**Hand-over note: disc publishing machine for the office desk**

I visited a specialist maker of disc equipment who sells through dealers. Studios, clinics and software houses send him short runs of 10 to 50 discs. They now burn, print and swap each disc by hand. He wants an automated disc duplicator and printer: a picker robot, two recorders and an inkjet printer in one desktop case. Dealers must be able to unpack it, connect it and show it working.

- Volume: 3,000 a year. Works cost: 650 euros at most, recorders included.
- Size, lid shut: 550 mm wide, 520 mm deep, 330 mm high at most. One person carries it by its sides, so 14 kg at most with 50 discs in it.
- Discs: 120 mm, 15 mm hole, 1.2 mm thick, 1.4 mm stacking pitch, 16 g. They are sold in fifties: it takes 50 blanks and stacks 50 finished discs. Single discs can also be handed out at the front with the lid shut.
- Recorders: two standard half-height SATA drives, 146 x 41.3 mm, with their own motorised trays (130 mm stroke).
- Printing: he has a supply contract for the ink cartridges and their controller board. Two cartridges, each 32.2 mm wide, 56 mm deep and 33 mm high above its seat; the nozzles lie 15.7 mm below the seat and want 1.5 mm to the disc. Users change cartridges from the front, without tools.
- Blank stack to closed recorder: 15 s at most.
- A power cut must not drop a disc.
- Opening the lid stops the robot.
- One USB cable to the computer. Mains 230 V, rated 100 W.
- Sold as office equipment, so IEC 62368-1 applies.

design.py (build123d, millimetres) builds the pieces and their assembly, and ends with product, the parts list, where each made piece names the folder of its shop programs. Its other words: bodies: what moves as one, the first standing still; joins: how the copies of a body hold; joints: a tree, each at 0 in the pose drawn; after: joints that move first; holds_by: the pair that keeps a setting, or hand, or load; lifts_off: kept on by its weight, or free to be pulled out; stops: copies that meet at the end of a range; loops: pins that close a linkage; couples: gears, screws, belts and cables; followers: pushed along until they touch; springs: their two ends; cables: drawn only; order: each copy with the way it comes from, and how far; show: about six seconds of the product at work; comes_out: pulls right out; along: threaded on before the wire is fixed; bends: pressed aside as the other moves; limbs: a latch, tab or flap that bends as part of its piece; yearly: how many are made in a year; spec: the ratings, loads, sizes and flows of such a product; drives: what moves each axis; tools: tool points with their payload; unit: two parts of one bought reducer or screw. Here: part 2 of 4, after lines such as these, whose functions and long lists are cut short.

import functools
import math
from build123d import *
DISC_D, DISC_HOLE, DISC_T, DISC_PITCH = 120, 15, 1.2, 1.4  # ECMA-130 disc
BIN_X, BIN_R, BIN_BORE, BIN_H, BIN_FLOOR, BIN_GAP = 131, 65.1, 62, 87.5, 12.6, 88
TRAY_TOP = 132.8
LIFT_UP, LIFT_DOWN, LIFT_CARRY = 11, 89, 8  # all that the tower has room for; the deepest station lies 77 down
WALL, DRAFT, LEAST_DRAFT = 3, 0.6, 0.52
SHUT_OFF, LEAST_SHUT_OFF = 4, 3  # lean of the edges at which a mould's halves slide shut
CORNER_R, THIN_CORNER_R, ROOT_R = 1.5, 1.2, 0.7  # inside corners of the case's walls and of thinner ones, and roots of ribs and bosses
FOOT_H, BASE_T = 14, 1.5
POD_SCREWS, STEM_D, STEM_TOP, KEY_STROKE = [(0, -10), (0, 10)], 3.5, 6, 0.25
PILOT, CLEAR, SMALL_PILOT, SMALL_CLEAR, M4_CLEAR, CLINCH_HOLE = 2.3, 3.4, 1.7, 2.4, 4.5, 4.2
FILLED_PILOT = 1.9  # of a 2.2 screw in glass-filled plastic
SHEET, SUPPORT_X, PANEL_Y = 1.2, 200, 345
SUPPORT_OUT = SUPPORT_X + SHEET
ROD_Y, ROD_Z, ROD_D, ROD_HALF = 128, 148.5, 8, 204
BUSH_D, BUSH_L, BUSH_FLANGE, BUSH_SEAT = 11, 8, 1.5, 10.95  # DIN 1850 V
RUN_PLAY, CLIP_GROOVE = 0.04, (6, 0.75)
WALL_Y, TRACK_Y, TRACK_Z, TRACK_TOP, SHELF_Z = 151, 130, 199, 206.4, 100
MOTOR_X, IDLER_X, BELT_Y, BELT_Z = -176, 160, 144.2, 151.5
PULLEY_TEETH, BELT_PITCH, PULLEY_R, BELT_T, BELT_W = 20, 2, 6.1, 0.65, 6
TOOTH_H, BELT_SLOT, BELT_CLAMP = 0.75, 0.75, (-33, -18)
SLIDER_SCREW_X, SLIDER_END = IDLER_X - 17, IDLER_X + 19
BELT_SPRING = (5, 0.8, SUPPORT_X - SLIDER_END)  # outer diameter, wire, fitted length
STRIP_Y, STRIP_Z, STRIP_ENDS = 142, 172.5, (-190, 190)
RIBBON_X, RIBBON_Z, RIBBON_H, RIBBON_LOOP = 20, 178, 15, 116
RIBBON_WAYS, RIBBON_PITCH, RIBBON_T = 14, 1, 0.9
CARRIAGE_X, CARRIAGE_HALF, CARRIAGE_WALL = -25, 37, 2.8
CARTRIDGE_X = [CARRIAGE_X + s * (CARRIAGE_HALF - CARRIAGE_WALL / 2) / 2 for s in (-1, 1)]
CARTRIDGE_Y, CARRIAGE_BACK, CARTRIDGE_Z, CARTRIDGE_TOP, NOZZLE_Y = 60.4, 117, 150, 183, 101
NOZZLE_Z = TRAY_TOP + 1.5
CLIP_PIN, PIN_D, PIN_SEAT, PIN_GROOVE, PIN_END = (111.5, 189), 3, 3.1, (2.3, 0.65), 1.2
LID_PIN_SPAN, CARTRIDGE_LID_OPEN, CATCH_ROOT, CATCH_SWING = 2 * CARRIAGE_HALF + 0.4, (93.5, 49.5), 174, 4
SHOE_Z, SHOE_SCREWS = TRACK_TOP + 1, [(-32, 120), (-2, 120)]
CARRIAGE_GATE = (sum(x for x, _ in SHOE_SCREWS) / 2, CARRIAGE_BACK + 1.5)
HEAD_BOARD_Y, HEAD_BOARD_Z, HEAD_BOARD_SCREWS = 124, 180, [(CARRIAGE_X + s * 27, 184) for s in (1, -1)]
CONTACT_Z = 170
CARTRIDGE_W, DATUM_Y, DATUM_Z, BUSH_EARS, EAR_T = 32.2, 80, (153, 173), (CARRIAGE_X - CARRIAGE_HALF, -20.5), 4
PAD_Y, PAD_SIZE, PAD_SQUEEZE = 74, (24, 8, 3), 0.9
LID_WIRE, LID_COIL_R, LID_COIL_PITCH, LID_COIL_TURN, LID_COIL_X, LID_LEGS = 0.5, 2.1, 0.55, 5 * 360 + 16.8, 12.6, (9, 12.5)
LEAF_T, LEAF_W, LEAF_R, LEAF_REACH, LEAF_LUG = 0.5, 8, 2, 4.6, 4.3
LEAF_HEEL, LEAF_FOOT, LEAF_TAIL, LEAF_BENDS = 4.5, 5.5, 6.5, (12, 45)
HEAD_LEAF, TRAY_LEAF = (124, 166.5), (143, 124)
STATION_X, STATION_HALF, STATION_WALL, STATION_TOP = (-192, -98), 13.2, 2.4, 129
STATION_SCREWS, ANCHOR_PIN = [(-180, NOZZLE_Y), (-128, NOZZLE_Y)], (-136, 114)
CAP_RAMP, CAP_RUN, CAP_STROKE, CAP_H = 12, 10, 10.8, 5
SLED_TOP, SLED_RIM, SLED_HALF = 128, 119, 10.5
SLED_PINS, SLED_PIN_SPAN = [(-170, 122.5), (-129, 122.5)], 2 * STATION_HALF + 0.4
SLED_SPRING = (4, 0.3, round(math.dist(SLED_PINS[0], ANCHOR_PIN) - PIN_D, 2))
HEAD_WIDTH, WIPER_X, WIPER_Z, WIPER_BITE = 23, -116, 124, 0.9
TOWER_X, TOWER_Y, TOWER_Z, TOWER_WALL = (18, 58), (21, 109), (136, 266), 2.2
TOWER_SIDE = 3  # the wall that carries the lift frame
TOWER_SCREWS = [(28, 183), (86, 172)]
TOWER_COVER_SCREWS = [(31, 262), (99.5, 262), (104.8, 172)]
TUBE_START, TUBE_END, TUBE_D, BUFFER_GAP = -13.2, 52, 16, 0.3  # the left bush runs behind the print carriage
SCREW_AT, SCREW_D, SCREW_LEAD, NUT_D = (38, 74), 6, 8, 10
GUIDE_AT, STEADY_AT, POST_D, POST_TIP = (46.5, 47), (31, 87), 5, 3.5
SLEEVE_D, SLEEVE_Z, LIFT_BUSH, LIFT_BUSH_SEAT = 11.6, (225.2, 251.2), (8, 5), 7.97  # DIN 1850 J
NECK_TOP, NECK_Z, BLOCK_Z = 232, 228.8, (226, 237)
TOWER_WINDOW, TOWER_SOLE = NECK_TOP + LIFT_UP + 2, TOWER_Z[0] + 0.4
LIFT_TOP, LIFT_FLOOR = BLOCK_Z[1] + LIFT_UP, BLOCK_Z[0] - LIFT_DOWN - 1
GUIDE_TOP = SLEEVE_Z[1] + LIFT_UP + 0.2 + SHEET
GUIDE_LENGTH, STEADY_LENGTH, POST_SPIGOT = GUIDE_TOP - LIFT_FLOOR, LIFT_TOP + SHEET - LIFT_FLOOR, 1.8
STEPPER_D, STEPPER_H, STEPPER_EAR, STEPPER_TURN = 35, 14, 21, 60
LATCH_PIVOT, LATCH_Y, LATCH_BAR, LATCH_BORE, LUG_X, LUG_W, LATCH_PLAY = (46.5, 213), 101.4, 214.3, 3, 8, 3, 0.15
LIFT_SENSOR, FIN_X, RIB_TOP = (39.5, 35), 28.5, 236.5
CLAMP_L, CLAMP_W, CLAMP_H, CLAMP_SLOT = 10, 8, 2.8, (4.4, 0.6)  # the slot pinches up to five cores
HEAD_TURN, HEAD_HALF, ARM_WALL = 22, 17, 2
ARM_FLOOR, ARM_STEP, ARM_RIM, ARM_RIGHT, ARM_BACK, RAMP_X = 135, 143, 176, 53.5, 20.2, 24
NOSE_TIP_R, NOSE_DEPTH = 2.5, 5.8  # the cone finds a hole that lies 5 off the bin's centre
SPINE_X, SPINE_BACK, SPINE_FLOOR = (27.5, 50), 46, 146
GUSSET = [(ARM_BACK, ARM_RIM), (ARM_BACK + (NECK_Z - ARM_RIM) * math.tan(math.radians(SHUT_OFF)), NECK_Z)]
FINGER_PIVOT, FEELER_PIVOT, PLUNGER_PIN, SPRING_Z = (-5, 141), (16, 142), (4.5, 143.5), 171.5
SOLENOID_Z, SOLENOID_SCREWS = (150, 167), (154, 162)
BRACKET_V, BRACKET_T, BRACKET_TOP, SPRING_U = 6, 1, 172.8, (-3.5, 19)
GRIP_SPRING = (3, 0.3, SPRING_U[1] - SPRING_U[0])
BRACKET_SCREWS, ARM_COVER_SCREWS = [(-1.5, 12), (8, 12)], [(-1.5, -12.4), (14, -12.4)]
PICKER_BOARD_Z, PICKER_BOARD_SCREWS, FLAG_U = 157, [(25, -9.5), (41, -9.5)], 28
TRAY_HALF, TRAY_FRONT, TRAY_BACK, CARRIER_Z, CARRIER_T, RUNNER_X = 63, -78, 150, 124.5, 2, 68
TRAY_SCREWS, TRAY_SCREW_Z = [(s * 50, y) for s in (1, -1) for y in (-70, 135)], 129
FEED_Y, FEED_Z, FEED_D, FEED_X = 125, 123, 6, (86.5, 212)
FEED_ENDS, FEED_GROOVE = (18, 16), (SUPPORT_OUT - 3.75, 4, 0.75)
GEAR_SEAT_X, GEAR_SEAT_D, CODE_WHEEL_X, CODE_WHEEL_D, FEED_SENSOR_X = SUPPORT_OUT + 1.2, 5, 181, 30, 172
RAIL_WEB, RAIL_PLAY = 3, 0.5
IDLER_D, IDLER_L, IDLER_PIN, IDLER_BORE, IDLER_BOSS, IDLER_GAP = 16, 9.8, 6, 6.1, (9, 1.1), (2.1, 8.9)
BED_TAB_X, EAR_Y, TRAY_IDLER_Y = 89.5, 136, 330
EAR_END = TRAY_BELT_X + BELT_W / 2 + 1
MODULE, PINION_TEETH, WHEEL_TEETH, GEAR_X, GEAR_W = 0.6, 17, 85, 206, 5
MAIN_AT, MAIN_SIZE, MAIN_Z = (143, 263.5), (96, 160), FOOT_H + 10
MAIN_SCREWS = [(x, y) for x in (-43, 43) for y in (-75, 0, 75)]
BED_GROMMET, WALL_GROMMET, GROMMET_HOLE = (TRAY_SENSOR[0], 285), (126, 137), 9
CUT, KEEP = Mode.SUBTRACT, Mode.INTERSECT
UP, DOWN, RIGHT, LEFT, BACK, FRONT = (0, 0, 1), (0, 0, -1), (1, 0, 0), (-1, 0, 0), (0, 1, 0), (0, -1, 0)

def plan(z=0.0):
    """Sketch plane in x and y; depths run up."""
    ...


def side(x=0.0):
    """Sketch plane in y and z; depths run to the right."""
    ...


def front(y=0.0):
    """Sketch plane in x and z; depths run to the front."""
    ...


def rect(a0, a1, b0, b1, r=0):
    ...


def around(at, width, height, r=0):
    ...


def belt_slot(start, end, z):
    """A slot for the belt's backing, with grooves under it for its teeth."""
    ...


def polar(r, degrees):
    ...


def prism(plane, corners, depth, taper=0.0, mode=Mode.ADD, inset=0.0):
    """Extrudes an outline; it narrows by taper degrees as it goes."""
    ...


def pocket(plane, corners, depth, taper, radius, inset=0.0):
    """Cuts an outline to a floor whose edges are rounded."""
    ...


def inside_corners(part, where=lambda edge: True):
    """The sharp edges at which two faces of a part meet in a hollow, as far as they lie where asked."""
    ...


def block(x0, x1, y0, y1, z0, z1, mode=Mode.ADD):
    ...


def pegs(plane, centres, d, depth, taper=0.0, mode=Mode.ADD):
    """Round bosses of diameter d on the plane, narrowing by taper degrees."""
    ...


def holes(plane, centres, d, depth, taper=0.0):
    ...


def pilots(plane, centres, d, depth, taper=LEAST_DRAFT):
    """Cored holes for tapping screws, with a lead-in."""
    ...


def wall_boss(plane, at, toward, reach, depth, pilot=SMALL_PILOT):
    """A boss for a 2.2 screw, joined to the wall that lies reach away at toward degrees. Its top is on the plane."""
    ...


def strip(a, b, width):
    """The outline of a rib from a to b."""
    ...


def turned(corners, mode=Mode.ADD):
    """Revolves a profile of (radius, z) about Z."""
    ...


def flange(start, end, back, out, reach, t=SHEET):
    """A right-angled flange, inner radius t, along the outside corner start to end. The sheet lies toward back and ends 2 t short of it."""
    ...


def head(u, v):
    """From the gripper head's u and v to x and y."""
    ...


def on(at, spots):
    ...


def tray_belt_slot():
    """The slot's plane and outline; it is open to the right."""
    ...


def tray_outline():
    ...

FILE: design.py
def make_print_tray(drilled=True):
    low, skin, shape = CARRIER_Z + CARRIER_T, 2.4, tray_outline()
    with BuildPart() as tray:
        prism(plan(low), shape, TRAY_TOP - low, 1)
        prism(plan(low), shape, TRAY_TOP - low - skin, 1, CUT, 2.2)
        pegs(plan(TRAY_TOP - 1), [(0, 0)], DISC_D + 3.6, -DISC_T - skin + 1)
        for y in (-67, 70, 100):  # ribs
            prism(plan(TRAY_TOP - 1), rect(-44, 44, y - 0.7, y + 0.7), low - TRAY_TOP + 1, DRAFT)
        pegs(plan(TRAY_TOP - 1), TRAY_SCREWS, 9.6, low - TRAY_TOP + 1, 1)
        pegs(plan(TRAY_TOP - 2), [(0, 0)], 38, low - TRAY_TOP + 2, 1)
        holes(plan(low), [(0, 0)], 35, 2.7)
        holes(plan(TRAY_TOP), [(0, 0)], DISC_D + 4.4, -DISC_T, 58)  # seat of the disc, with its lead-in
        holes(plan(TRAY_TOP), [(0, 0)], 40, -DISC_T - 0.4)  # relief for the stacking ring
        holes(plan(TRAY_TOP), [(0, 0)], 22, -5)
        holes(plan(TRAY_TOP), TRAY_SCREWS, 6.2, TRAY_SCREW_Z - TRAY_TOP)
        holes(plan(low), TRAY_SCREWS, CLEAR, 4, -1)
        block(TRAY_HALF - 1, EAR_END, EAR_Y, TRAY_BACK, TRAY_TOP - 3, TRAY_TOP)  # the ear holds the belt
        block(BED_TAB_X + 0.6, EAR_END, EAR_Y, TRAY_BACK, TRAY_TOP - 6.1, TRAY_TOP - 2)
        prism(*tray_belt_slot(), 10, mode=CUT)
        (y, z), face = TRAY_LEAF, RUNNER_X + RAIL_WEB + LEAF_REACH  # lug and stop of the side spring
        prism(plan(TRAY_TOP - 3), rect(face - LEAF_LUG, face + 0.04, y - LEAF_FOOT + 0.5, y + LEAF_HEEL), z - LEAF_W / 2 - TRAY_TOP + 3, LEAST_DRAFT)
        block(face - 1, face + 1.2, y - LEAF_FOOT + 0.5, y + LEAF_HEEL, z + LEAF_W / 2 + 0.1, TRAY_TOP - 3)
        if drilled:
            holes(side(face + 1), [TRAY_LEAF], SMALL_PILOT, -LEAF_LUG - 2)
    return tray.part


def make_feed_shaft():
    bar, r, length = FEED_D / 2, (FEED_D - RUN_PLAY) / 2, FEED_X[1] - FEED_X[0]
    (near, far), groove, (d, width) = FEED_ENDS, FEED_GROOVE[0] - FEED_X[0], FEED_GROOVE[1:]
    seat, step = GEAR_SEAT_D / 2, GEAR_SEAT_X - FEED_X[0]
    with BuildPart() as shaft:  # knurled under pulley and gear; the gear's seat is stepped down, so that the bush passes over its knurl
        turned([(0, 0), (r - 0.4, 0), (r, 0.4), (r, near), (bar, near + 0.1), (bar, length - far - 0.1), (r, length - far), (r, groove), (d / 2, groove), (d / 2, groove + width), (r, groove + width),
                (r, step - 0.2), (r - 0.2, step), (seat, step), (seat, length - 0.4), (seat - 0.4, length), (0, length)])
    return shaft.part


def gear_outline(teeth, backlash=0.1):
    """Involute teeth, 20 degrees, with a tooth on +x."""
    pitch = MODULE * teeth / 2
    base, tip, root = pitch * math.cos(math.radians(20)), pitch + MODULE, pitch - 1.25 * MODULE
    involute = lambda r: math.degrees(math.tan(a := math.acos(min(base / r, 1))) - a)
    half = lambda r: 90 / teeth - math.degrees(backlash / 2 / pitch) + involute(pitch) - involute(r)
    start, corners = max(base, root), []
    for k in range(teeth):
        at = lambda r, s: polar(r, 360 * k / teeth + s * half(r))
        rise = [at(start, -1), ("via", *at((start + tip) / 2, -1)), at(tip, -1), at(tip, 1), ("via", *at((start + tip) / 2, 1)), at(start, 1)]
        corners += [at(root, -1), *rise, at(root, 1)] if root < base else rise
    return corners


def make_feed_gear():
    root = MODULE * (WHEEL_TEETH / 2 - 1.25)
    with BuildPart() as gear:
        prism(plan(), gear_outline(WHEEL_TEETH), GEAR_W)
        holes(plan(), [(0, 0)], 2 * root - 4, GEAR_W - 2)
        pegs(plan(GEAR_W - 2), [(0, 0)], 9.4, GEAR_SEAT_X - GEAR_X - GEAR_W + 2, 1)
        pegs(plan(GEAR_W), [(0, 0)], 9.4, 1, 1)
        holes(plan(-5), [(0, 0)], GEAR_SEAT_D - 0.08, 12)
    return gear.part


def make_pinion():
    with BuildPart() as pinion:
        prism(plan(), gear_outline(PINION_TEETH), 6)
        holes(plan(), [(0, 0)], 2.94, 6)
        block(1, 2, -1.2, 1.2, 0, 6)  # flat for the motor's shaft
    return pinion.part


def toothed_pulley(bore, hub, flat=0.0):
    """20 teeth for a 2 mm GT2 belt, with one flange; flat is the distance of the bore's flat from the axis."""
    corners = []
    for k in range(PULLEY_TEETH):
        a = 360 * k / PULLEY_TEETH
        corners += [polar(PULLEY_R, a - 5.5), ("via", *polar(PULLEY_R - TOOTH_H, a)), polar(PULLEY_R, a + 5.5), ("via", *polar(PULLEY_R, a + 9))]
    with BuildPart() as pulley:
        prism(plan(), corners, 7)
        pegs(plan(7), [(0, 0)], 17, 1.2)
        if hub:
            pegs(plan(8.2), [(0, 0)], 11, hub, 1)
        holes(plan(), [(0, 0)], bore, 8.2 + hub)
        if flat:
            block(flat, bore, -bore / 2, bore / 2, 0, 8.2 + hub)
    return pulley.part


def make_feed_pulley():
    return toothed_pulley(FEED_D - 0.12, 4.5)


def make_motor_pulley():
    return toothed_pulley(3.1, 0, 1.1)


def make_idler():
    bore, rim, (boss_d, boss_h), (near, far) = IDLER_BORE / 2, IDLER_D / 2, IDLER_BOSS, IDLER_GAP
    with BuildPart() as idler:
        turned([(bore, 0), (boss_d / 2, 0), (boss_d / 2, boss_h), (rim, boss_h), (rim, near), (PULLEY_R, near), (PULLEY_R, far), (rim, far), (rim, IDLER_L), (bore, IDLER_L)])
    return idler.part


def make_idler_slider():
    with BuildPart() as slider:  # the spring sets the belt's tension, then the screw locks it
        prism(front(WALL_Y), [(SLIDER_SCREW_X - 8, BELT_Z - 6, 2), (IDLER_X + 6, BELT_Z - 6, 2), (IDLER_X + 10, BELT_Z - 12, 2), (SLIDER_END - 2 * SHEET, BELT_Z - 12), (SLIDER_END - 2 * SHEET, BELT_Z + 6, 2), (SLIDER_SCREW_X - 8, BELT_Z + 6, 2)], SHEET)
        flange((SLIDER_END, WALL_Y, BELT_Z - 12), (SLIDER_END, WALL_Y, BELT_Z - 4), LEFT, FRONT, 9)
        holes(front(WALL_Y), [(IDLER_X, BELT_Z)], CLINCH_HOLE, SHEET)
        prism(front(WALL_Y), around((SLIDER_SCREW_X, BELT_Z), 9, CLEAR, 1.5), SHEET, mode=CUT)
        holes(side(SLIDER_END), [(WALL_Y - 6, BELT_Z - 8)], 2, -SHEET)
    return slider.part


def coil(outer, wire, length):
    with BuildPart() as spring:
        pegs(plan(), [(0, 0)], outer, length)
        holes(plan(), [(0, 0)], outer - 2 * wire, length)
    return spring.part


def make_belt_spring():
    return coil(*BELT_SPRING)


def make_sled_spring():
    return coil(*SLED_SPRING)


def make_grip_spring():
    return coil(*GRIP_SPRING)


def leaf_path():
    """The corners of the side spring's underside: heel, root, nose and tip."""
    (root, nose), r = LEAF_BENDS, LEAF_R + LEAF_T
    leg = (LEAF_REACH - r + polar(r, root)[0]) / polar(1, root)[1] + r * math.tan(math.radians(nose / 2))
    corner = on((LEAF_FOOT, 0), [polar(leg, -root)])[0]
    return (-LEAF_HEEL, 0), (LEAF_FOOT, 0), corner, on(corner, [polar(LEAF_TAIL, nose - root)])[0]


def make_side_spring():
    """Its foot lies on z = 0, and its nose presses toward -z.."""
    under, (root, nose), r = leaf_path(), LEAF_BENDS, LEAF_R
    mitres = [(0, 0), (root / 2, -root / 2), (nose / 2, nose / 2 - root), (0, nose - root)]
    over = [on(at, [polar(LEAF_T / polar(1, half)[0], 90 + lean)])[0] for at, (half, lean) in zip(under, mitres)]
    with BuildPart() as leaf:
        prism(front(LEAF_W / 2), [under[0], (*under[1], r), (*under[2], r + LEAF_T), under[3], over[3], (*over[2], r), (*over[1], r + LEAF_T), over[0]], LEAF_W)
        holes(plan(), [(0, 0)], SMALL_CLEAR, LEAF_T)
    return leaf.part


def lid_spring_path():
    """Tip of the fixed leg, start and end of the coil, and tip of the leg that lifts the lid."""
    end = Vector(*polar(LID_COIL_R, 90 + LID_COIL_TURN), LID_COIL_PITCH * LID_COIL_TURN / 360)
    return Vector(LID_LEGS[0], LID_COIL_R), Vector(0, LID_COIL_R), end, end + Vector(polar(LID_LEGS[1], 180 + LID_COIL_TURN))


def make_lid_spring():
    tail, start, end, tip = lid_spring_path()
    with BuildPart() as spring:
        add(ring(2 * LID_COIL_R - LID_WIRE - 0.02, 2 * LID_COIL_R + LID_WIRE + 0.02, end.Z + LID_WIRE + 0.02, start=-LID_WIRE / 2 - 0.01))
        for root, leg, length in zip((start, end), (tail, tip), LID_LEGS):
            pegs(Plane(root, z_dir=leg - root), [(0, 0)], LID_WIRE, length)
    return spring.part


# ---------------------------------------------------------------- print carriage


def rod_grooves():
    """Where each clip's groove starts: two clips hold the rod, two end the carriages' travel."""
    return [-SUPPORT_OUT - CLIP_GROOVE[1], CARRIAGE_X - CARRIAGE_HALF - BUSH_FLANGE - BIN_X - CLIP_GROOVE[1], TUBE_END + BUSH_FLANGE + BIN_X, SUPPORT_OUT]


def make_guide_rod():
    r, (d, width) = (ROD_D - RUN_PLAY) / 2, CLIP_GROOVE
    with BuildPart() as rod:
        notches = [c for z in rod_grooves() for c in ((r, z), (d / 2, z), (d / 2, z + width), (r, z + width))]
        turned([(0, -ROD_HALF), (r - 0.5, -ROD_HALF), (r, 0.5 - ROD_HALF), *notches, (r, ROD_HALF - 0.5), (r - 0.5, ROD_HALF), (0, ROD_HALF)])
    return rod.part


def leaf_faces():
    """Where the foot of each cartridge's side spring lies, and on which side of the carriage."""
    return [(x + s * (CARTRIDGE_W / 2 + LEAF_REACH), s) for x, s in zip(CARTRIDGE_X, (-1, 1))]


def make_print_carriage(drilled=True):
    x0, x1, back = CARRIAGE_X - CARRIAGE_HALF, CARRIAGE_X + CARRIAGE_HALF, CARRIAGE_BACK + 2.5
    w, floor, top = CARRIAGE_WALL, CARTRIDGE_Z - 2.4, 194
    clamp_z = BELT_Z + PULLEY_R
    with BuildPart() as cradle:
        for x, left, right in ((x0, 0, 4.6), (CARRIAGE_X - w / 2, 4.6, 4.6), (x1 - w, 4.6, 0)):
            section = [(x - left, floor), (x + w + right, floor)] + [(x + w + right, CARTRIDGE_Z), (x + w, CARTRIDGE_Z)] * bool(right) + [(x + w, top), (x, top)] + [(x, CARTRIDGE_Z), (x - left, CARTRIDGE_Z)] * bool(left)
            prism(front(CARRIAGE_BACK), section, CARRIAGE_BACK - CARTRIDGE_Y, LEAST_DRAFT)
        datum = CARTRIDGE_X[1] - CARTRIDGE_W / 2 - CARRIAGE_X
        for z in DATUM_Z:  # datum ribs of both cartridges: their flanks have draft, their crests none
            prism(side(CARRIAGE_X - datum), [(DATUM_Y, z - 0.2), (CARRIAGE_BACK, z - 0.55), (CARRIAGE_BACK, z + 0.55), (DATUM_Y, z + 0.2)], 2 * datum)
        for x in [x + s * (CARTRIDGE_W / 2 - 2.4) for x in CARTRIDGE_X for s in (1, -1)]:  # their level seats
            prism(plan(CARTRIDGE_Z), [(x - 0.15, PAD_Y - 3), (x + 0.15, PAD_Y - 3), (x + 0.6, CARRIAGE_BACK), (x - 0.6, CARRIAGE_BACK)], -1)
        for x in (x0, x1):  # the side springs reach in through these slots
            prism(front(CARRIAGE_BACK - 1.5), around((x, HEAD_LEAF[1]), 2 * w + 0.4, LEAF_W + 0.2), CARRIAGE_BACK - CARTRIDGE_Y, -LEAST_DRAFT, CUT)
        prism(side(-80), [(50, CARTRIDGE_Z + 3), (66, 176), (100, 184), (106, 195), (50, 195)], 120, mode=CUT)
    with BuildPart() as carriage:
        prism(front(back), [(x0, floor), (x1, floor), (x1, SHOE_Z), (-39, SHOE_Z), (-39, 202), (-50, 202), (-50, top), (x0, top)], 2.5)
        add(cradle.part)
        for face, s in leaf_faces():  # lugs of the side springs
            lug = around((face - s * LEAF_LUG / 2, HEAD_LEAF[1]), LEAF_LUG + 0.08, LEAF_W)
            prism(front(HEAD_LEAF[0] - LEAF_FOOT), lug, -LEAF_FOOT - LEAF_HEEL, LEAST_DRAFT)
        for x in BUSH_EARS:
            with BuildPart():
                prism(front(back - 1), rect(x, x + EAR_T, ROD_Z - 9, 159), -18.5, LEAST_DRAFT)
                prism(side(x), [(back - 1, ROD_Z - 8.6), (ROD_Y, ROD_Z - 8.5), ("via", ROD_Y + 6, ROD_Z - 6), (ROD_Y + 8.5, ROD_Z), (ROD_Y + 7, 157), (back - 1, 158)], EAR_T, mode=KEEP)
        prism(front(back), rect(*BELT_CLAMP, clamp_z - 2.4, clamp_z + BELT_SLOT + 2), back - BELT_Y - BELT_W / 2 - 0.5, LEAST_DRAFT)  # belt clamp
        prism(front(BELT_Y - BELT_W / 2 - 0.2), belt_slot(BELT_CLAMP[0] - 0.5, BELT_CLAMP[1] + 0.5, clamp_z), -7, -LEAST_DRAFT, CUT)
        for x, y in SHOE_SCREWS:
            prism(front(back), rect(x - 2.2, x + 2.2, SHOE_Z - 9, SHOE_Z), -3, 1)
        pegs(front(back), HEAD_BOARD_SCREWS, 4.6, back - HEAD_BOARD_Y, 1)
        pilots(front(HEAD_BOARD_Y), HEAD_BOARD_SCREWS, SMALL_PILOT, HEAD_BOARD_Y - CARRIAGE_BACK)
        for x in CARTRIDGE_X:  # windows for the contacts
            prism(front(back), around((x, CONTACT_Z), 22, 12, 1), 2.5, mode=CUT)
            holes(front(back), [(x + LID_COIL_X, CLIP_PIN[1] + LID_COIL_R + LID_WIRE / 2 - 0.7)], 1.4, 2.5)  # takes the lid spring's leg
        if drilled:
            holes(side(-80), [(ROD_Y, ROD_Z)], BUSH_SEAT, 120)
            holes(side(-80), [CLIP_PIN], PIN_SEAT, 120)
            holes(plan(SHOE_Z), SHOE_SCREWS, SMALL_PILOT, -7)
            for face, s in leaf_faces():
                holes(side(face + s), [HEAD_LEAF], SMALL_PILOT, -s * (LEAF_LUG + 2))
    return carriage.part


def track_fork(x0, x1):
    """The two fingers that straddle the frame's track; the carriage's weight keeps the rear one on it."""
    return [rect(x0, x1, TRACK_Y - 2.5, TRACK_Y - 0.3), rect(x0, x1, TRACK_Y + SHEET + 0.1, TRACK_Y + SHEET + 2.3)]


def make_track_shoe():
    top, end = SHOE_Z + 2.4, TOWER_X[0] - 2
    with BuildPart() as shoe:
        prism(plan(SHOE_Z), [(-39, CARRIAGE_BACK - 2, 2), (2, CARRIAGE_BACK - 2, 3), (2, LATCH_Y - 3, 2), (end, LATCH_Y - 3), (end, CARRIAGE_BACK + 3), (11, CARRIAGE_BACK + 8), (11, TRACK_Y + SHEET + 2.3), (-39, TRACK_Y + SHEET + 2.3)], 2.4)
        for finger in track_fork(-39, 11):
            prism(plan(SHOE_Z), finger, -4)
        prism(front(LATCH_Y + 2.2), [(LUG_X, top), (LUG_X + LUG_W, top), (LUG_X + LUG_W, top + 2.2), (LUG_X + LUG_W - 0.8, top + 3), (LUG_X, top + 3)], 3.2)  # lug for the picker's latch
        holes(plan(SHOE_Z), SHOE_SCREWS, SMALL_CLEAR, 2.4)
        prism(plan(SHOE_Z), around(CARRIAGE_GATE, 9, 5, 1.5), 0.8, 30, CUT)  # pocket for the stub of the carriage's gate
    return shoe.part


def make_cartridge_lid():
    """It swings on its pin, holds the cartridge against its contacts and presses it down through a foam pad; its apron snaps under the carriage's ledges."""
    (py, pz), y, low, top, hub = CLIP_PIN, CARTRIDGE_Y, CARTRIDGE_Z - 1.8, CARTRIDGE_TOP, 16.3
    pad = top + PAD_SIZE[2] - PAD_SQUEEZE
    apron = [(y - 2, low - 3), (y + 0.1, low - 3), (y + 1.6, low - 0.7), (y + 1.6, low), (y, low), (y, top + 2.9), (y - 2, top + 2.4), (y - 2, 179), (y - 3.4, 177.5), (y - 3.4, 176), (y - 2, 176)]
    roof = [(y - 1, top - 8), (y + 0.8, top - 6), (y + 0.8, top + 0.8), (PAD_Y - PAD_SIZE[1] / 2, pad), (PAD_Y + PAD_SIZE[1] / 2, pad), (PAD_Y + 6, 186.2), ("via", 92, 187.4), (py - 6, pz - 1), (py, pz - 2.5), (py, pz + 3), ("via", 85, 190.5), (y - 1, top + 2.6)]
    with BuildPart() as lid:
        for s in (1, -1):
            prism(side(), apron, s * 17.6, LEAST_DRAFT)
            prism(side(), roof, s * 16, LEAST_DRAFT)
            pegs(side(), [CLIP_PIN], 6.6, s * hub, LEAST_DRAFT)
        for s in (1, -1):
            holes(side(), [CLIP_PIN], PIN_SEAT, s * hub, -LEAST_DRAFT)
        prism(side(LID_COIL_X - 0.5), rect(py - 11.5, py + 5, top, pz + 5), 5, -LEAST_DRAFT, CUT)  # room for its spring
    return lid.part


def clip_pin(span):
    """A pin with a clip's groove at each end, span apart.."""
    r, (d, width), near = PIN_D / 2, PIN_GROOVE, span / 2
    end = near + width + PIN_END
    half = [(r, near), (d / 2, near), (d / 2, near + width), (r, near + width), (r, end - 0.3), (r - 0.3, end), (0, end)]
    with BuildPart() as pin:
        turned(half + [(a, -z) for a, z in half[::-1]])
    return pin.part


def make_lid_pin():
    return clip_pin(LID_PIN_SPAN)


def make_sled_pin():
    return clip_pin(SLED_PIN_SPAN)


def cap_seats():
    return [(x - BIN_X + CAP_RUN, NOZZLE_Y) for x in CARTRIDGE_X]


def sled_slots():
    """The ramps of the sled's pins, and the hole of the spring's anchor."""
    r, (c, s) = PIN_D / 2 + 0.1, polar(1, 180 - CAP_RAMP)
    slots = []
    for (x, z), length in zip(SLED_PINS + [ANCHOR_PIN], (CAP_STROKE, CAP_STROKE, 0.3)):
        spot = lambda along, across: (x + along * c - across * s, z + along * s + across * c)
        slots.append([spot(0.1, r), ("via", *spot(0.1 - r, 0)), spot(0.1, -r), spot(length - 0.1, -r), ("via", *spot(length - 0.1 + r, 0)), spot(length - 0.1, r)])
    return slots


def sled_spring_ends():
    """It hooks on the sled's left pin and on the anchor."""
    start, end = (Vector(x, NOZZLE_Y, z) for x, z in (SLED_PINS[0], ANCHOR_PIN))
    step = (end - start).normalized() * PIN_D / 2
    return list(start + step), list(end - step)


def make_service_station():
    """A trough; its right end is the spittoon."""
    low, w, (x0, x1) = SHELF_Z + SHEET, STATION_WALL, STATION_X
    shape, height = rect(x0, x1, NOZZLE_Y - STATION_HALF, NOZZLE_Y + STATION_HALF, 3), STATION_TOP - low
    with BuildPart() as station:
        prism(plan(STATION_TOP), shape, -height, LEAST_DRAFT)
        prism(plan(STATION_TOP), [(x, y, 4) for x, y, _ in shape], w - height, LEAST_DRAFT, CUT, w - 0.2)
        fillet(inside_corners(station.part), THIN_CORNER_R)
        pegs(plan(low + 1), STATION_SCREWS, 6, 10, DRAFT)
        socket = (WIPER_X, NOZZLE_Y)
        prism(plan(WIPER_Z), around(socket, 7.6, 13.6, 1.5), low + 1 - WIPER_Z, -LEAST_DRAFT)
        fillet(inside_corners(station.part), ROOT_R)
        pilots(plan(low), STATION_SCREWS, PILOT, 9.4)
        prism(plan(WIPER_Z), around(socket, 4, 10, 0.5), -5, mode=CUT)
        prism(plan(WIPER_Z - 5), around(socket, 3.6, 9.6, 0.5), low + w + 5 - WIPER_Z, LEAST_DRAFT, CUT)
        for slot in sled_slots():
            prism(front(NOZZLE_Y + 20), slot, 40, mode=CUT)
    return station.part

def make_cap_sled(drilled=True):
    """The left cartridge pushes its tab."""
    face = cap_seats()[0][0] - HEAD_WIDTH / 2
    shape = rect(face - 2.5, cap_seats()[1][0] + 7.5, NOZZLE_Y - SLED_HALF, NOZZLE_Y + SLED_HALF, 2)
    with BuildPart() as sled:
        prism(plan(SLED_RIM), shape, SLED_TOP - SLED_RIM, LEAST_DRAFT)
        prism(plan(SLED_RIM), shape, SLED_TOP - SLED_RIM - 2, LEAST_DRAFT, CUT, 1.8)
        prism(plan(SLED_TOP - 1), rect(face - 2.3, face, NOZZLE_Y - 5, NOZZLE_Y + 5), 13, LEAST_DRAFT)
        for at in cap_seats():
            prism(plan(SLED_TOP), around(at, 7, 8, 1), -2, mode=CUT)
        if drilled:
            holes(front(NOZZLE_Y + 20), SLED_PINS, PIN_SEAT, 40)
    return sled.part


def make_nozzle_cap():
    """A cup for one print head."""
    with BuildPart() as cap:
        prism(plan(), around((0, 0), 10, 16, 1.8), 1.5)
        prism(plan(CAP_H), around((0, 0), 13.4, 19.4, 3.5), 1.5 - CAP_H, 25)
        prism(plan(CAP_H), around((0, 0), 11.2, 17.2, 2.4), 1.5 - CAP_H, 25, CUT)
        prism(plan(), around((0, 0), 7.6, 8.6, 1), -2.8)
        holes(plan(-2.8), [(0, 0)], 4, 2.8)
    return cap.part


def make_wiper():
    """Both heads brush over its blade.."""
    with BuildPart() as wiper:
        prism(plan(), around((0, 0), 4.4, 10.4, 0.5), -4.5)
        prism(plan(), around((0, 0), 6.4, 14, 1), 1)
        prism(plan(1), around((0, 0), 1.4, 13.6), NOZZLE_Z + WIPER_BITE - WIPER_Z - 1, 1)
    return wiper.part


# ---------------------------------------------------------------- picker carriage


def tower_outline(step):
    """In front of step it is cut away for the disc on the nose."""
    (y0, y1), (z0, z1) = TOWER_Y, TOWER_Z
    return [(y0, z0 + 8.5), (step, z0 + 8.5), (step + 5, z0), (y1, z0), (y1, z1, 3), (y0, z1, 3)]


def tower_mouth(y, depth, mode):
    """What lies in front of y under the tower's cap; its top leans."""
    rim, wall = TOWER_X[0] + TOWER_WALL, TOWER_X[1] - TOWER_SIDE
    top = TOWER_WINDOW - 0.3
    prism(front(y), [(rim, 100), (wall, 100), (wall, top), (rim, top + (wall - rim) * math.tan(math.radians(SHUT_OFF)))], depth, mode=mode)


def cable_entry(mode):
    """A notch in the tower's back wall."""
    prism(side(TOWER_X[0] + TOWER_WALL), rect(TOWER_Y[1] - 3, TOWER_Y[1] + 5, RIBBON_Z - 2.4, RIBBON_Z + 7.4), 7, SHUT_OFF, mode)


def make_tower(drilled=True):
    (x0, x1), (y0, y1), (z0, z1), w = TOWER_X, TOWER_Y, TOWER_Z, TOWER_WALL
    rim, depth = side(x0 + w), x1 - x0 - w
    with BuildPart() as tower:
        prism(rim, tower_outline(36), depth, LEAST_DRAFT)
        chamfer([e for e in tower.faces().sort_by(Axis.X)[-1].edges() if e.center().Z > z1 - 4 or e.center().Y < y0 + 1 or e.center().Y > y1 - 1], 1)
        window = TOWER_WINDOW
        prism(rim, [(y0 - 5, z0 - 5), (y1 - 2, z0 - 5), (y1 - 2, z1 - 1.8, 1), (y0 + 2, z1 - 1.8, 1), (y0 + 2, window), (y0 - 5, window)], depth - TOWER_SIDE, LEAST_DRAFT, CUT)
        tower_mouth(y0 + 0.4, 1, CUT)  # a faint rebate on the cap's edge takes the mould's shut-off
        block(x0, x1 + 1, y0, y1 + 1, z0 - 1, TOWER_SOLE, CUT)
        prism(plan(window), [(x1 - 2.8, y0), (x1 + 1, y0), (x1 + 1, y0 + 3.8)], z1 - window, mode=CUT)  # the cap's corner is bevelled
        prism(side(x1 - TOWER_SIDE), rect(SCREW_AT[1] - 10, SCREW_AT[1] + 10, LIFT_TOP + 0.5, z1 - 2.2), TOWER_SIDE - w, LEAST_DRAFT, CUT)  # room for the stepper
        for z in (ROD_Z - 7.7, 163):  # ribs from the side wall to the bushes' webs
            prism(side(x1 - 1.5), rect(y1 - 9.4, y1 - 1, z, z + 2.2), 1.5 - depth, LEAST_DRAFT)
        prism(rim, rect(y1 - 1, y1 + 10, ROD_Z - 7.7, ROD_Z - 5.3), depth - 1.5, LEAST_DRAFT)
        prism(rim, [(y1 - 1, 163.1), (y1 + 10, 157.3), (y1 + 10, 160), (y1 - 1, 165.9)], depth - 1.5, LEAST_DRAFT)
        for at, toward in zip(TOWER_COVER_SCREWS, (90, 90, 0)):
            wall_boss(rim, at, toward, 2.2, depth - 1.5)
        tube = TUBE_END - x0 - w  # housing of the two bushes
        for reach in (tube, TUBE_START - x0 - w):
            pegs(rim, [(ROD_Y, ROD_Z)], TUBE_D, reach, LEAST_DRAFT)
        prism(rim, rect(y1 - 1, ROD_Y - 1, ROD_Z - 7.8, ROD_Z - 5.2), tube, LEAST_DRAFT)
        prism(rim, [(y1 - 1, 163), (ROD_Y - 1, ROD_Z + 5), (ROD_Y - 1, ROD_Z + 7.8), (y1 - 1, 166)], tube, LEAST_DRAFT)
        prism(rim, [(y1 - 1, ROD_Z - 7), (ROD_Y, ROD_Z - 7), (ROD_Y, ROD_Z + 6), (y1 - 1, 165)], w)
        for end, s in ((TUBE_START, 1), (TUBE_END, -1)):
            holes(rim, [(ROD_Y, ROD_Z)], BUSH_D - 1.2, end - x0 - w, -LEAST_DRAFT)
            holes(side(end), [(ROD_Y, ROD_Z)], BUSH_D + 1, s * 1, 45)
        if drilled:
            holes(side(TUBE_START), [(ROD_Y, ROD_Z)], BUSH_SEAT, TUBE_END - TUBE_START)
        a, b, low = TRACK_Y - 0.3, TRACK_Y + SHEET + 0.1, SHOE_Z - 4  # fork on the track
        prism(rim, [(y1 - 1, SHOE_Z), (a - 2.2, SHOE_Z), (a - 2.2, low), (a, low), (a, SHOE_Z), (b, SHOE_Z), (b, low), (b + 2.2, low), (b + 2.2, SHOE_Z + 2.6), (y1 - 1, SHOE_Z + 2.6)], 14, LEAST_DRAFT)
        holes(side(x1), TOWER_SCREWS, CLEAR, -TOWER_SIDE)
        for at, width, height in (((70, 253), 2, 18), ((48, 197), 4, 16), ((97, 191), 3, 18), ((56, 238), 5, 7)):
            prism(side(x1), around(at, width, height, 0.8), -TOWER_SIDE, mode=CUT)
        cable_entry(CUT)
    return tower.part


def make_tower_cover():
    x0, y0, w = TOWER_X[0], TOWER_Y[0], TOWER_WALL
    with BuildPart() as cover:
        prism(side(x0), tower_outline(58), w)
        chamfer([e for e in cover.faces().sort_by(Axis.X)[0].edges() if e.center().Z > TOWER_Z[1] - 4 or not y0 + 1 < e.center().Y < TOWER_Y[1] - 1], 1)
        prism(side(x0 + w), rect(y0, y0 + 2, TOWER_Z[0] + 8.5, NECK_TOP + LIFT_UP + 1.5), 2.6, 2)
        holes(side(x0), TOWER_COVER_SCREWS, SMALL_CLEAR, w)
        prism(side(x0), rect(LATCH_Y - 0.4, LATCH_Y + SHEET + 0.4, LATCH_BAR, LATCH_BAR + 11), w, mode=CUT)  # the latch lies in this slot
    return cover.part


def stepper_screws():
    return on(SCREW_AT, [polar(s * STEPPER_EAR, STEPPER_TURN) for s in (1, -1)])


def make_lift_frame():
    """The steel C in the tower. Between the flanges of sensor and stepper a tab rises to the guide post's top.."""
    x, top, low, back = TOWER_X[1] - TOWER_SIDE, LIFT_TOP + SHEET, LIFT_FLOOR - SHEET, LATCH_Y - 0.2
    reach, t2, (gx, gy) = x - TOWER_X[0] - TOWER_WALL - 0.6, 2 * SHEET, GUIDE_AT
    near, far, foot = gy - 5, gy + 5, gy - 3.7
    tab = [(far + 1.4, top - t2), (far + 1.4, top - t2 - 1), (far, top - t2 - 1), (far, GUIDE_TOP - t2), (near, GUIDE_TOP - t2), (near, top - t2 - 1), (near - 1.6, top - t2 - 1), (near - 1.6, top - t2)]
    with BuildPart() as frame:
        prism(side(x), [(foot, low + t2), (back - t2, low + t2), (back - t2, top - t2), *tab, (30, top - t2), (30, 240), (23.5, 232), (23.5, 172), (foot, 150)], -SHEET)
        flange((x, 30, top), (x, near - 1.6, top), DOWN, LEFT, reach)
        flange((x, far + 1.4, top), (x, 97, top), DOWN, LEFT, reach)
        flange((x, near, GUIDE_TOP), (x, far, GUIDE_TOP), DOWN, LEFT, x - gx + 5)
        flange((x, foot, low), (x, 96, low), UP, LEFT, reach)
        prism(plan(low), [(gx - 2, foot), (x - reach, 62), (x - reach, foot)], SHEET, mode=CUT)  # the disc on the nose passes here
        flange((x, back, 203), (x, back, 223), FRONT, LEFT, 15)
        holes(side(x), TOWER_SCREWS, PILOT, -SHEET)
        holes(plan(top), [SCREW_AT], NUT_D + 0.2, -SHEET)
        holes(plan(top), [STEADY_AT], POST_D, -SHEET)
        holes(plan(GUIDE_TOP), [GUIDE_AT], POST_D, -SHEET)
        holes(plan(top), stepper_screws(), PILOT, -SHEET)
        holes(plan(top), [LIFT_SENSOR], SMALL_PILOT, -SHEET)
        prism(plan(top), around((FIN_X, LIFT_SENSOR[1]), 8.6, 4.6), -SHEET, mode=CUT)
        holes(plan(low), [SCREW_AT], 5, SHEET)
        holes(plan(low), [GUIDE_AT, STEADY_AT], POST_TIP, SHEET)
        holes(front(back), [LATCH_PIVOT], 2.1, SHEET)
    return frame.part


def lift_post(length):
    r, tip = (POST_D - RUN_PLAY) / 2, (POST_TIP - RUN_PLAY) / 2
    with BuildPart() as post:
        turned([(0, -POST_SPIGOT), (tip - 0.3, -POST_SPIGOT), (tip, 0.3 - POST_SPIGOT), (tip, 0), (r - 0.3, 0), (r, 0.3), (r, length - 0.3), (r - 0.3, length), (0, length)])
    return post.part


def make_guide_post():
    """It guides the arm."""
    return lift_post(GUIDE_LENGTH)


def make_steady_post():
    """It stops the arm from turning."""
    return lift_post(STEADY_LENGTH)


def make_latch():
    """The hook that couples the picker to the print carriage: its notch drops over the lug, and pulls and pushes.."""
    (px, pz), tab = LATCH_PIVOT, NECK_TOP + LIFT_UP - 2.7
    hook, heel, low = LUG_X - LATCH_PLAY / 2, LUG_X + LUG_W + LATCH_PLAY / 2, LATCH_BAR - 4.1
    with BuildPart() as latch:
        prism(front(LATCH_Y + SHEET), [(px, pz - 4.5), ("via", px + 4.5, pz), (px, pz + 4.5), (34, LATCH_BAR + 5, 3), (28, LATCH_BAR + 9, 3), (28, tab - SHEET), (23, tab - SHEET), (23, LATCH_BAR + 5, 2), (1, LATCH_BAR + 5, 1), (1, LATCH_BAR + 0.5, 1),
                                       (hook - 1.5, low, 0.5), (hook, low, 0.3), (hook, LATCH_BAR), (heel, LATCH_BAR), (heel, low, 0.3), (heel + 2, low, 0.5), (heel + 4, LATCH_BAR), (34, LATCH_BAR, 3)], SHEET)
        flange((23, LATCH_Y + SHEET, tab + SHEET), (28, LATCH_Y + SHEET, tab + SHEET), DOWN, FRONT, 9)
        holes(front(LATCH_Y + SHEET), [LATCH_PIVOT], LATCH_BORE, SHEET)
    return latch.part


# ---------------------------------------------------------------- arm and gripper


def arm_outline(nose=HEAD_HALF):
    """The arm in plan, at its rim."""
    c, s = polar(1, HEAD_TURN)
    return [(*head(-nose, -HEAD_HALF), 10), (ARM_RIGHT, (ARM_RIGHT * s - HEAD_HALF) / c, 4), (ARM_RIGHT, ARM_BACK, 2.4), ((ARM_BACK * c - HEAD_HALF) / s, ARM_BACK, 10), (*head(-nose, HEAD_HALF), 10)]


def arm_ramp(drop):
    """The outline of what lies under the arm's ramp, drop below its outer face."""
    z, lean = ARM_RIM + ARM_WALL - drop, 2.15 * drop
    crest = ARM_RIM + ARM_WALL + (30 + 9) * 1.9 - lean
    return [(-30, z - 1), (-9 + (lean - drop - 1) / 1.9, z - 1), (30, crest), (SPINE_BACK + 1, crest), (SPINE_BACK + 1, 120), (-30, 120)]


@functools.cache
def arm_roof(drop):
    """All that lies under the arm's flat head and its ramp, drop below their outer faces."""
    z = ARM_RIM + ARM_WALL - drop
    with BuildPart() as roof:
        prism(side(RAMP_X - 2), arm_ramp(drop), 60)
        split(bisect_by=Plane((RAMP_X + drop, 0, z), z_dir=(-1, 0, 0.02)), keep=Keep.BOTTOM)
        block(-30, 70, -30, 30, 120, z)
    return roof.part


def finger_slot(mode):
    prism(plan(ARM_FLOOR + ARM_WALL), [head(u, v) for u, v, _ in rect(-9.9, 0, -2, 2)], TRAY_TOP - 2.2 - ARM_FLOOR - ARM_WALL, LEAST_SHUT_OFF, mode)


def make_arm(drilled=True):
    rim, w, disc = plan(ARM_RIM), ARM_WALL, TRAY_TOP
    top = plan(NECK_TOP)
    grow = (NECK_TOP - ARM_RIM) * math.tan(math.radians(LEAST_DRAFT))
    (left, right), (gx, gy) = SPINE_X, GUIDE_AT
    spine = lambda y: [(left, y), (right, y), (right, 33.5), (39, SPINE_BACK), (left, SPINE_BACK)]
    with BuildPart() as shell:
        prism(top, arm_outline(), ARM_STEP - NECK_TOP, LEAST_DRAFT, inset=-grow)
        prism(top, arm_outline(12), ARM_FLOOR - NECK_TOP, LEAST_DRAFT, inset=-grow)
        prism(plan(NECK_Z), spine(ARM_BACK - 1.5), SPINE_FLOOR - NECK_Z, LEAST_DRAFT)
        fillet(inside_corners(shell.part, lambda e: e.center().X > RAMP_X and e.center().Z < NECK_Z - 1), w / 2)
        for nose, floor in ((HEAD_HALF, ARM_STEP), (12, ARM_FLOOR)):
            pocket(top, [(x, y, max(r, 3.6)) for x, y, r in arm_outline(nose)], floor + w - NECK_TOP, LEAST_DRAFT, w / 2, w - grow)
        prism(side(RAMP_X), [(ARM_BACK - 1, ARM_RIM), *GUSSET, (ARM_BACK - 1, NECK_Z)], left + 1.5 - RAMP_X)  # gusset
        add(arm_roof(w), mode=KEEP)
    with BuildPart() as arm:
        add(shell.part)
        # nose: shoulder, cone and two lugs, each 130 degrees from the finger, for the disc's 15 mm hole
        r = DISC_HOLE / 2
        turned([(0, ARM_FLOOR + 1), (r + 2, ARM_FLOOR + 1), (r + 2, disc), (r - 0.3, disc), (r - 0.3, disc - 1.5), (NOSE_TIP_R, disc - NOSE_DEPTH), (0, disc - NOSE_DEPTH)])
        pegs(plan(disc), [polar(r - 1, HEAD_TURN + s * 50) for s in (1, -1)], 2, -1)
        pegs(plan(disc - 1), [polar(r - 1, HEAD_TURN + s * 50) for s in (1, -1)], 2, -0.6, 33)
        turned([(0, ARM_FLOOR + w), (r - 1.4, ARM_FLOOR + w), (r - 1.9, disc - 0.9), (NOSE_TIP_R - 0.6, disc - NOSE_DEPTH + 1.4), (0, disc - NOSE_DEPTH + 1.4)], CUT)
        finger_slot(CUT)
        prism(plan(ARM_FLOOR), [head(u, v) for u, v, _ in rect(22.5, 29, -1.8, 1.8)], w, mode=CUT)  # the feeler's toe comes through here
        for spots, z, toward in ((BRACKET_SCREWS, BRACKET_TOP - BRACKET_T, 90), (ARM_COVER_SCREWS, ARM_RIM, -90)):
            for u, v in spots:
                wall_boss(plan(z), head(u, v), HEAD_TURN + toward, HEAD_HALF - w - abs(v) - 0.3, ARM_FLOOR + 1 - z, FILLED_PILOT)
        fillet(inside_corners(arm.part, lambda e: 0 < e.center().dot(Vector(head(1, 0))) < RAMP_X and abs((e % 0.5).Z) > 0.9 and e.length > 20), ROOT_R)
        seats = [head(*p) for p in PICKER_BOARD_SCREWS]
        pegs(plan(PICKER_BOARD_Z), seats, 4.2, ARM_FLOOR + 1 - PICKER_BOARD_Z, -LEAST_DRAFT)
        pilots(plan(PICKER_BOARD_Z), seats, FILLED_PILOT, -12)
        # a closed spine behind the back wall carries the head up to the sleeve on the guide post
        ribs = [(spine(ARM_BACK - 1.5), SPINE_FLOOR, NECK_TOP - 2),
                ([(right - 2.4, 24), (right, 24), (right, 33.5), (gx + 4.6, gy - 2), (gx, gy), (gx - 4, gy + 3.5), (37, SPINE_BACK), (31.5, SPINE_BACK), (31.5, SPINE_BACK - 2.4), (38, SPINE_BACK - 2.4), (right - 2.4, 32.5)], BLOCK_Z[0], RIB_TOP),
                *[(strip(a, b, 2.4), BLOCK_Z[0], RIB_TOP) for a, b in ((GUIDE_AT, (SCREW_AT[0] + 5, SCREW_AT[1])), ((33, SPINE_BACK - 1), (33, SCREW_AT[1])), (SCREW_AT, STEADY_AT))]]
        for shape, low, high in ribs:
            for z in (low, high):
                prism(plan(NECK_Z), shape, z - NECK_Z, LEAST_DRAFT)
        prism(plan(NECK_Z - 1.2), [(left, SPINE_BACK - 1), (gx, SPINE_BACK - 1), (SCREW_AT[0] + 5, SCREW_AT[1]), (36, 88), (36, 98, 2), (23.2, 98, 2), (23.2, 84), (left, 74)], 2.4)
        prism(plan(NECK_Z - 0.4), [(right - 1.6, 35.8, 0.5), (right - 1, 41.2, 0.5), (right - 6, 40.8, 0.5)], RIB_TOP - NECK_Z + 0.4, -1, CUT)
        prism(plan(NECK_TOP - 2), rect(23.2, 36, 93, 98, 2), 2)  # lifts the latch
        pocket(plan(RIB_TOP + w), [(*corner, 2 * w) for corner in spine(ARM_BACK - 1.2)], SPINE_FLOOR - RIB_TOP, LEAST_DRAFT, w / 2, w + 0.08)
        prism(plan(NECK_TOP - 2), around((FIN_X + 0.1, LIFT_SENSOR[1]), 1.4, 10), RIB_TOP - NECK_TOP + 2, 1)  # breaks the lift sensor's beam at carrying height
        for at, d, ends in ((GUIDE_AT, SLEEVE_D, SLEEVE_Z), (SCREW_AT, NUT_D + 4.4, BLOCK_Z), (STEADY_AT, POST_D + 4.8, (BLOCK_Z[0], RIB_TOP))):
            for z in ends:
                pegs(plan(NECK_Z), [at], d, z - NECK_Z, LEAST_DRAFT)
        pilots(plan(BLOCK_Z[1]), [SCREW_AT], NUT_D - 0.06, BLOCK_Z[0] - BLOCK_Z[1], 0)
        toward = math.degrees(math.atan2(STEADY_AT[1] - gy, STEADY_AT[0] - gx))
        slot = [(*corner, POST_D / 2) for corner in strip(*on(STEADY_AT, [polar(s * (POST_D / 2 + 0.35), toward) for s in (1, -1)]), POST_D + 0.06)]  # it points at the guide post
        for z in BLOCK_Z:
            prism(plan(NECK_Z), slot, z - NECK_Z, -1, CUT)
        for z, s in zip(SLEEVE_Z, (1, -1)):
            holes(plan(NECK_Z), [GUIDE_AT], LIFT_BUSH[0] - 0.9, z - NECK_Z, -LEAST_DRAFT)
            holes(plan(z), [GUIDE_AT], LIFT_BUSH[0] + 0.6, s * 0.8, 45)
        if drilled:
            holes(plan(SLEEVE_Z[0]), [GUIDE_AT], LIFT_BUSH_SEAT, SLEEVE_Z[1] - SLEEVE_Z[0])
    return arm.part


def make_arm_cover():
    grow = (NECK_TOP + 8 - ARM_RIM) * math.tan(math.radians(LEAST_DRAFT))
    with BuildPart() as cover:
        prism(plan(NECK_TOP + 8), arm_outline(), ARM_RIM - NECK_TOP - 9, LEAST_DRAFT, inset=-grow)
        add(arm_roof(0), mode=KEEP)
        add(arm_roof(ARM_WALL), mode=CUT)
        block(0, 60, ARM_BACK, 30, ARM_RIM, 250, CUT)
        prism(plan(NECK_TOP - 11), rect(27.2, 50.3, ARM_BACK - 1.8, 30), 14, -1, CUT)  # over the neck
        prism(plan(NECK_TOP - 14), rect(35.5, 40.5, ARM_BACK - 3.3, 30, 1), 18, -1, CUT)  # way for the lead
        holes(plan(ARM_RIM), [head(*p) for p in ARM_COVER_SCREWS], SMALL_CLEAR, ARM_WALL)
    return cover.part


def make_gripper_bracket():
    """Carries solenoid, finger, spring and feeler."""
    t, face, end = BRACKET_T, BRACKET_V + BRACKET_T, SPRING_U[1] + BRACKET_T
    with BuildPart() as bracket:
        prism(front(face), [(-8.5, ARM_FLOOR + 2.4, 1), (end + 0.5, ARM_FLOOR + 2.4, 1), (end + 0.5, 147, 1), (end - 2 * t, 152, 1), (end - 2 * t, SPRING_Z + 3), (12.5, SPRING_Z + 3), (12.5, BRACKET_TOP - 2 * t), (-8.5, BRACKET_TOP - 2 * t)], t)
        flange((-8.5, BRACKET_V, BRACKET_TOP), (10.5, BRACKET_V, BRACKET_TOP), DOWN, BACK, 8.4, t)
        flange((end, face, SPRING_Z - 3), (end, face, SPRING_Z + 3), LEFT, FRONT, 9, t)
        holes(front(face), [FINGER_PIVOT, FEELER_PIVOT], 2.1, t)
        holes(front(face), [(PLUNGER_PIN[0], z) for z in SOLENOID_SCREWS], SMALL_CLEAR, t)
        holes(plan(BRACKET_TOP), BRACKET_SCREWS, SMALL_CLEAR, -t)
        holes(side(end), [(0, SPRING_Z)], 1.5, -t)
    return bracket.part


def lever_hub(pivot):
    pegs(front(1.5), [pivot], 5.6, 1.6 - BRACKET_V, 1)
    holes(front(BRACKET_V), [pivot], 2.95, 9)


def make_finger():
    """Its toe is undercut, so that the disc is drawn up to the shoulder.."""
    (u, z), (pu, pz), r, disc = FINGER_PIVOT, PLUNGER_PIN, DISC_HOLE / 2, TRAY_TOP
    shape = [(-r + 0.3, disc + 0.4), (-r + 0.16, disc - DISC_T), (-6.2, disc - 1.9), (-4.6, disc - 1.6), (-1.5, z - 3, 2), (pu, pz - 2.8), ("via", pu + 3, pz), (pu, pz + 2.8), (-2.5, pz + 2.5, 3), (-5.5, 152, 4),
             (-6, SPRING_Z - 3, 1), (SPRING_U[0], SPRING_Z - 2), (SPRING_U[0], SPRING_Z + 2), (-9.5, SPRING_Z + 2, 1), (-9.5, 150, 4), (-8.2, z, 4)]
    with BuildPart() as finger:
        prism(front(1.5), shape, 3)
        lever_hub(FINGER_PIVOT)
        prism(front(1.5), around(PLUNGER_PIN, 2.8, 1.7, 0.8), 3, mode=CUT)
        for s in (1, -1):  # a thin eye, which the spring's hook goes round
            prism(front(s * 0.6), rect(SPRING_U[0] - 3.5, SPRING_U[0] + 1, SPRING_Z - 4, SPRING_Z + 3), -s, mode=CUT)
        holes(front(1.5), [(SPRING_U[0] - 1.5, SPRING_Z)], 1.2, 3)
    return finger.part


def make_feeler():
    """Its toe lies on the disc and its flag breaks the sensor's beam."""
    u, z = FEELER_PIVOT
    with BuildPart() as feeler:
        prism(front(1.5), [(u, z + 2.8), ("via", u - 2.8, z), (u, z - 2.8), (24.8, z - 3.2), (25.4, TRAY_TOP + 1), ("via", 26.4, TRAY_TOP), (27.4, TRAY_TOP + 1), (27.7, z - 1.6), (32, z - 1.6), (32, z + 2, 1)], 3)
        prism(front(0.6), rect(FLAG_U - 3, FLAG_U + 1, z + 1.5, PICKER_BOARD_Z - 4.1, 0.5), 1.2)
        lever_hub(FEELER_PIVOT)
    return feeler.part


# ---------------------------------------------------------------- boards


def bare_board(corners, screws, d):
    with BuildPart() as board:
        prism(plan(), corners, 1.6)
        holes(plan(), screws, d, 1.6)
    return board.part


def main_board_outline():
    return around((0, 0), *MAIN_SIZE)


def head_board_outline():
    return around((0, 0), 62, 36)


def picker_board_outline():
    return [(21.5, -13.5), (44, -13.5), (44, 0.5), (35, 4.2), (21.5, 4.2)]


def button_board_outline():
    return around((0, 0), 74, 36)


def head_board_screws():
    return [(CARRIAGE_X - x, z - HEAD_BOARD_Z) for x, z in HEAD_BOARD_SCREWS]


def make_main_board():
    return bare_board(main_board_outline(), MAIN_SCREWS, 3.2)


def make_carriage_board():
    return bare_board(head_board_outline(), head_board_screws(), 2.2)


def make_picker_board():
    return bare_board(picker_board_outline(), PICKER_BOARD_SCREWS, 2.2)


def make_button_board():
    return bare_board(button_board_outline(), POD_SCREWS, 2.2)


# ---------------------------------------------------------------- bought parts


def pan_screw(d, length, head_d, head_h, pointed=False, shoulder=(0, 0)):
    """A cross-recessed pan head screw; shoulder is its (diameter, length), if it has one."""
    r, (sd, sl) = d / 2, shoulder
    tip = [(0.1 * d, -length), (r, 0.8 * d - length)] if pointed else [(0.38 * d, -sl - length), (r, 0.12 * d - sl - length)]
    with BuildPart() as screw:
        turned([(0, -sl - length), *tip, (r, -sl), *([(sd / 2, -sl), (sd / 2, 0)] if sl else []), (head_d / 2, 0), (head_d / 2, head_h / 2), (0.32 * head_d, head_h), (0, head_h)])
        for wide, long in ((0.2 * d, 0.9 * d), (0.9 * d, 0.2 * d)):
            prism(plan(head_h), around((0, 0), wide, long), -0.5 * head_h, mode=CUT)
    return screw.part


def ring(bore, outer, length, collar=(0, 0), start=0.0):
    """A bush, standoff, washer or magnet; collar is (diameter, height) of a flange on z = 0."""
    with BuildPart() as part:
        pegs(plan(start), [(0, 0)], outer, length)
        if collar[0]:
            pegs(plan(), [(0, 0)], *collar)
        if bore:
            holes(plan(-50), [(0, 0)], bore, 100)
    return part.part


def e_clip(groove, outer, thick):
    with BuildPart() as clip:
        add(ring(groove, outer, thick))
        prism(plan(), [(0, -0.42 * groove), (outer, -0.42 * groove), (outer, 0.42 * groove), (0, 0.42 * groove)], thick, mode=CUT)
    return clip.part


def hex_nut(d, flats, height):
    with BuildPart() as nut:
        prism(plan(), [polar(flats / math.sqrt(3), 60 * k) for k in range(6)], height)
        holes(plan(), [(0, 0)], d, height)
    return nut.part


def lock_nut(d, flats, height, collar):
    with BuildPart() as nut:
        add(hex_nut(d, flats, height))
        add(ring(d, 0.9 * flats, collar, start=height))
    return nut.part


def make_earth_terminal():
    with BuildPart() as terminal:
        add(ring(4.3, 8, 0.8))
        block(3, 13, -1.6, 1.6, 0, 0.8)
        block(7, 13, -1.6, 1.6, 0, 3.2)
    return terminal.part


def make_grommet():
    """Its groove lies between z = 0 and the sheet's other face."""
    bore, neck, rim = 3, GROMMET_HOLE / 2, GROMMET_HOLE / 2 + 1.5
    with BuildPart() as grommet:
        turned([(bore, -1.5), (rim, -1.5, 1), (rim, 0), (neck, 0), (neck, SHEET), (rim, SHEET), (rim, SHEET + 1.5, 1), (bore, SHEET + 1.5)])
    return grommet.part


def make_cable_clamp():
    far = ribbon_runs()[1]
    with BuildPart() as clamp:
        block(RIBBON_X + 8, RIBBON_X + 18, far - RIBBON_T - 1.2, WALL_Y, RIBBON_Z - 2, RIBBON_Z + RIBBON_H + 2)
        block(RIBBON_X, RIBBON_X + 20, far - RIBBON_T, far + 0.8, RIBBON_Z, RIBBON_Z + RIBBON_H, CUT)
    return clamp.part


def make_cable_clip():
    """It sticks on z = 0, and the lead runs through it along x."""
    with BuildPart() as clip:
        block(-4, 4, -6, 6, 0, 4.6)
        block(-4, 4, -4.4, 4.4, 0.6, 3.8, CUT)
    return clip.part


def make_lead_clamp():
    """It sticks on z = 0 and snaps shut over the cores, which run through it along x."""
    with BuildPart() as clamp:
        prism(plan(), around((0, 0), CLAMP_L, CLAMP_W), CLAMP_H)
        prism(side(-CLAMP_L / 2), around((0, CLAMP_H / 2), *CLAMP_SLOT), CLAMP_L, mode=CUT)
    return clamp.part


def make_feed_sensor():
    """Its fork straddles the code wheel's rim."""
    rim = FEED_Y + CODE_WHEEL_D / 2
    with BuildPart() as sensor:
        block(CODE_WHEEL_X - 4, CODE_WHEEL_X + 4, rim - 6, WALL_Y, FEED_Z - 4, FEED_Z + 4)
        block(FEED_SENSOR_X - 3.5, CODE_WHEEL_X, WALL_Y - 1.6, WALL_Y, FEED_Z - 4, FEED_Z + 4)
        block(CODE_WHEEL_X - 0.8, CODE_WHEEL_X + 1, rim - 7, rim + 1, FEED_Z - 5, FEED_Z + 5, CUT)
        holes(front(WALL_Y), [(FEED_SENSOR_X, FEED_Z)], SMALL_CLEAR, 1.6)
    return sensor.part


def make_ink_pad():
    with BuildPart() as pad:
        prism(plan(SHELF_Z + SHEET + STATION_WALL), rect(WIPER_X + 4.7, STATION_X[1] - 3.7, NOZZLE_Y - 9.5, NOZZLE_Y + 9.5, 1), 16)
    return pad.part


def make_foot():
    with BuildPart() as foot:
        pegs(plan(), [(0, 0)], 25, -FOOT_H, 11.3)
    return foot.part


def make_disc():
    """Its top lies on z = 0."""
    r = DISC_HOLE / 2
    with BuildPart() as disc:
        turned([(r, 0), (DISC_D / 2, 0), (DISC_D / 2, -DISC_T), (18, -DISC_T), (18, -DISC_PITCH), (16.5, -DISC_PITCH), (16.5, -DISC_T), (r, -DISC_T)])
    return disc.part


def belt(span):
    with BuildPart() as loop:
        for r, mode in ((PULLEY_R + BELT_T, Mode.ADD), (PULLEY_R, CUT)):
            prism(plan(-BELT_W / 2), [(0, -r), (span, -r), ("via", span + r, 0), (span, r), (0, r), ("via", -r, 0)], BELT_W, mode=mode)
    return loop.part


def make_encoder_strip():
    with BuildPart() as strip:
        prism(front(STRIP_Y + 0.2), rect(STRIP_ENDS[0] - 4, STRIP_ENDS[1] + 4, STRIP_Z - 2.75, STRIP_Z + 2.75), 0.2)
        holes(front(STRIP_Y + 1), [(STRIP_ENDS[0], STRIP_Z)], 3.1, 2)
        prism(front(STRIP_Y + 1), around((STRIP_ENDS[1], STRIP_Z), 5.5, 3.1, 1.5), 2, mode=CUT)  # it is drawn taut here
    return strip.part
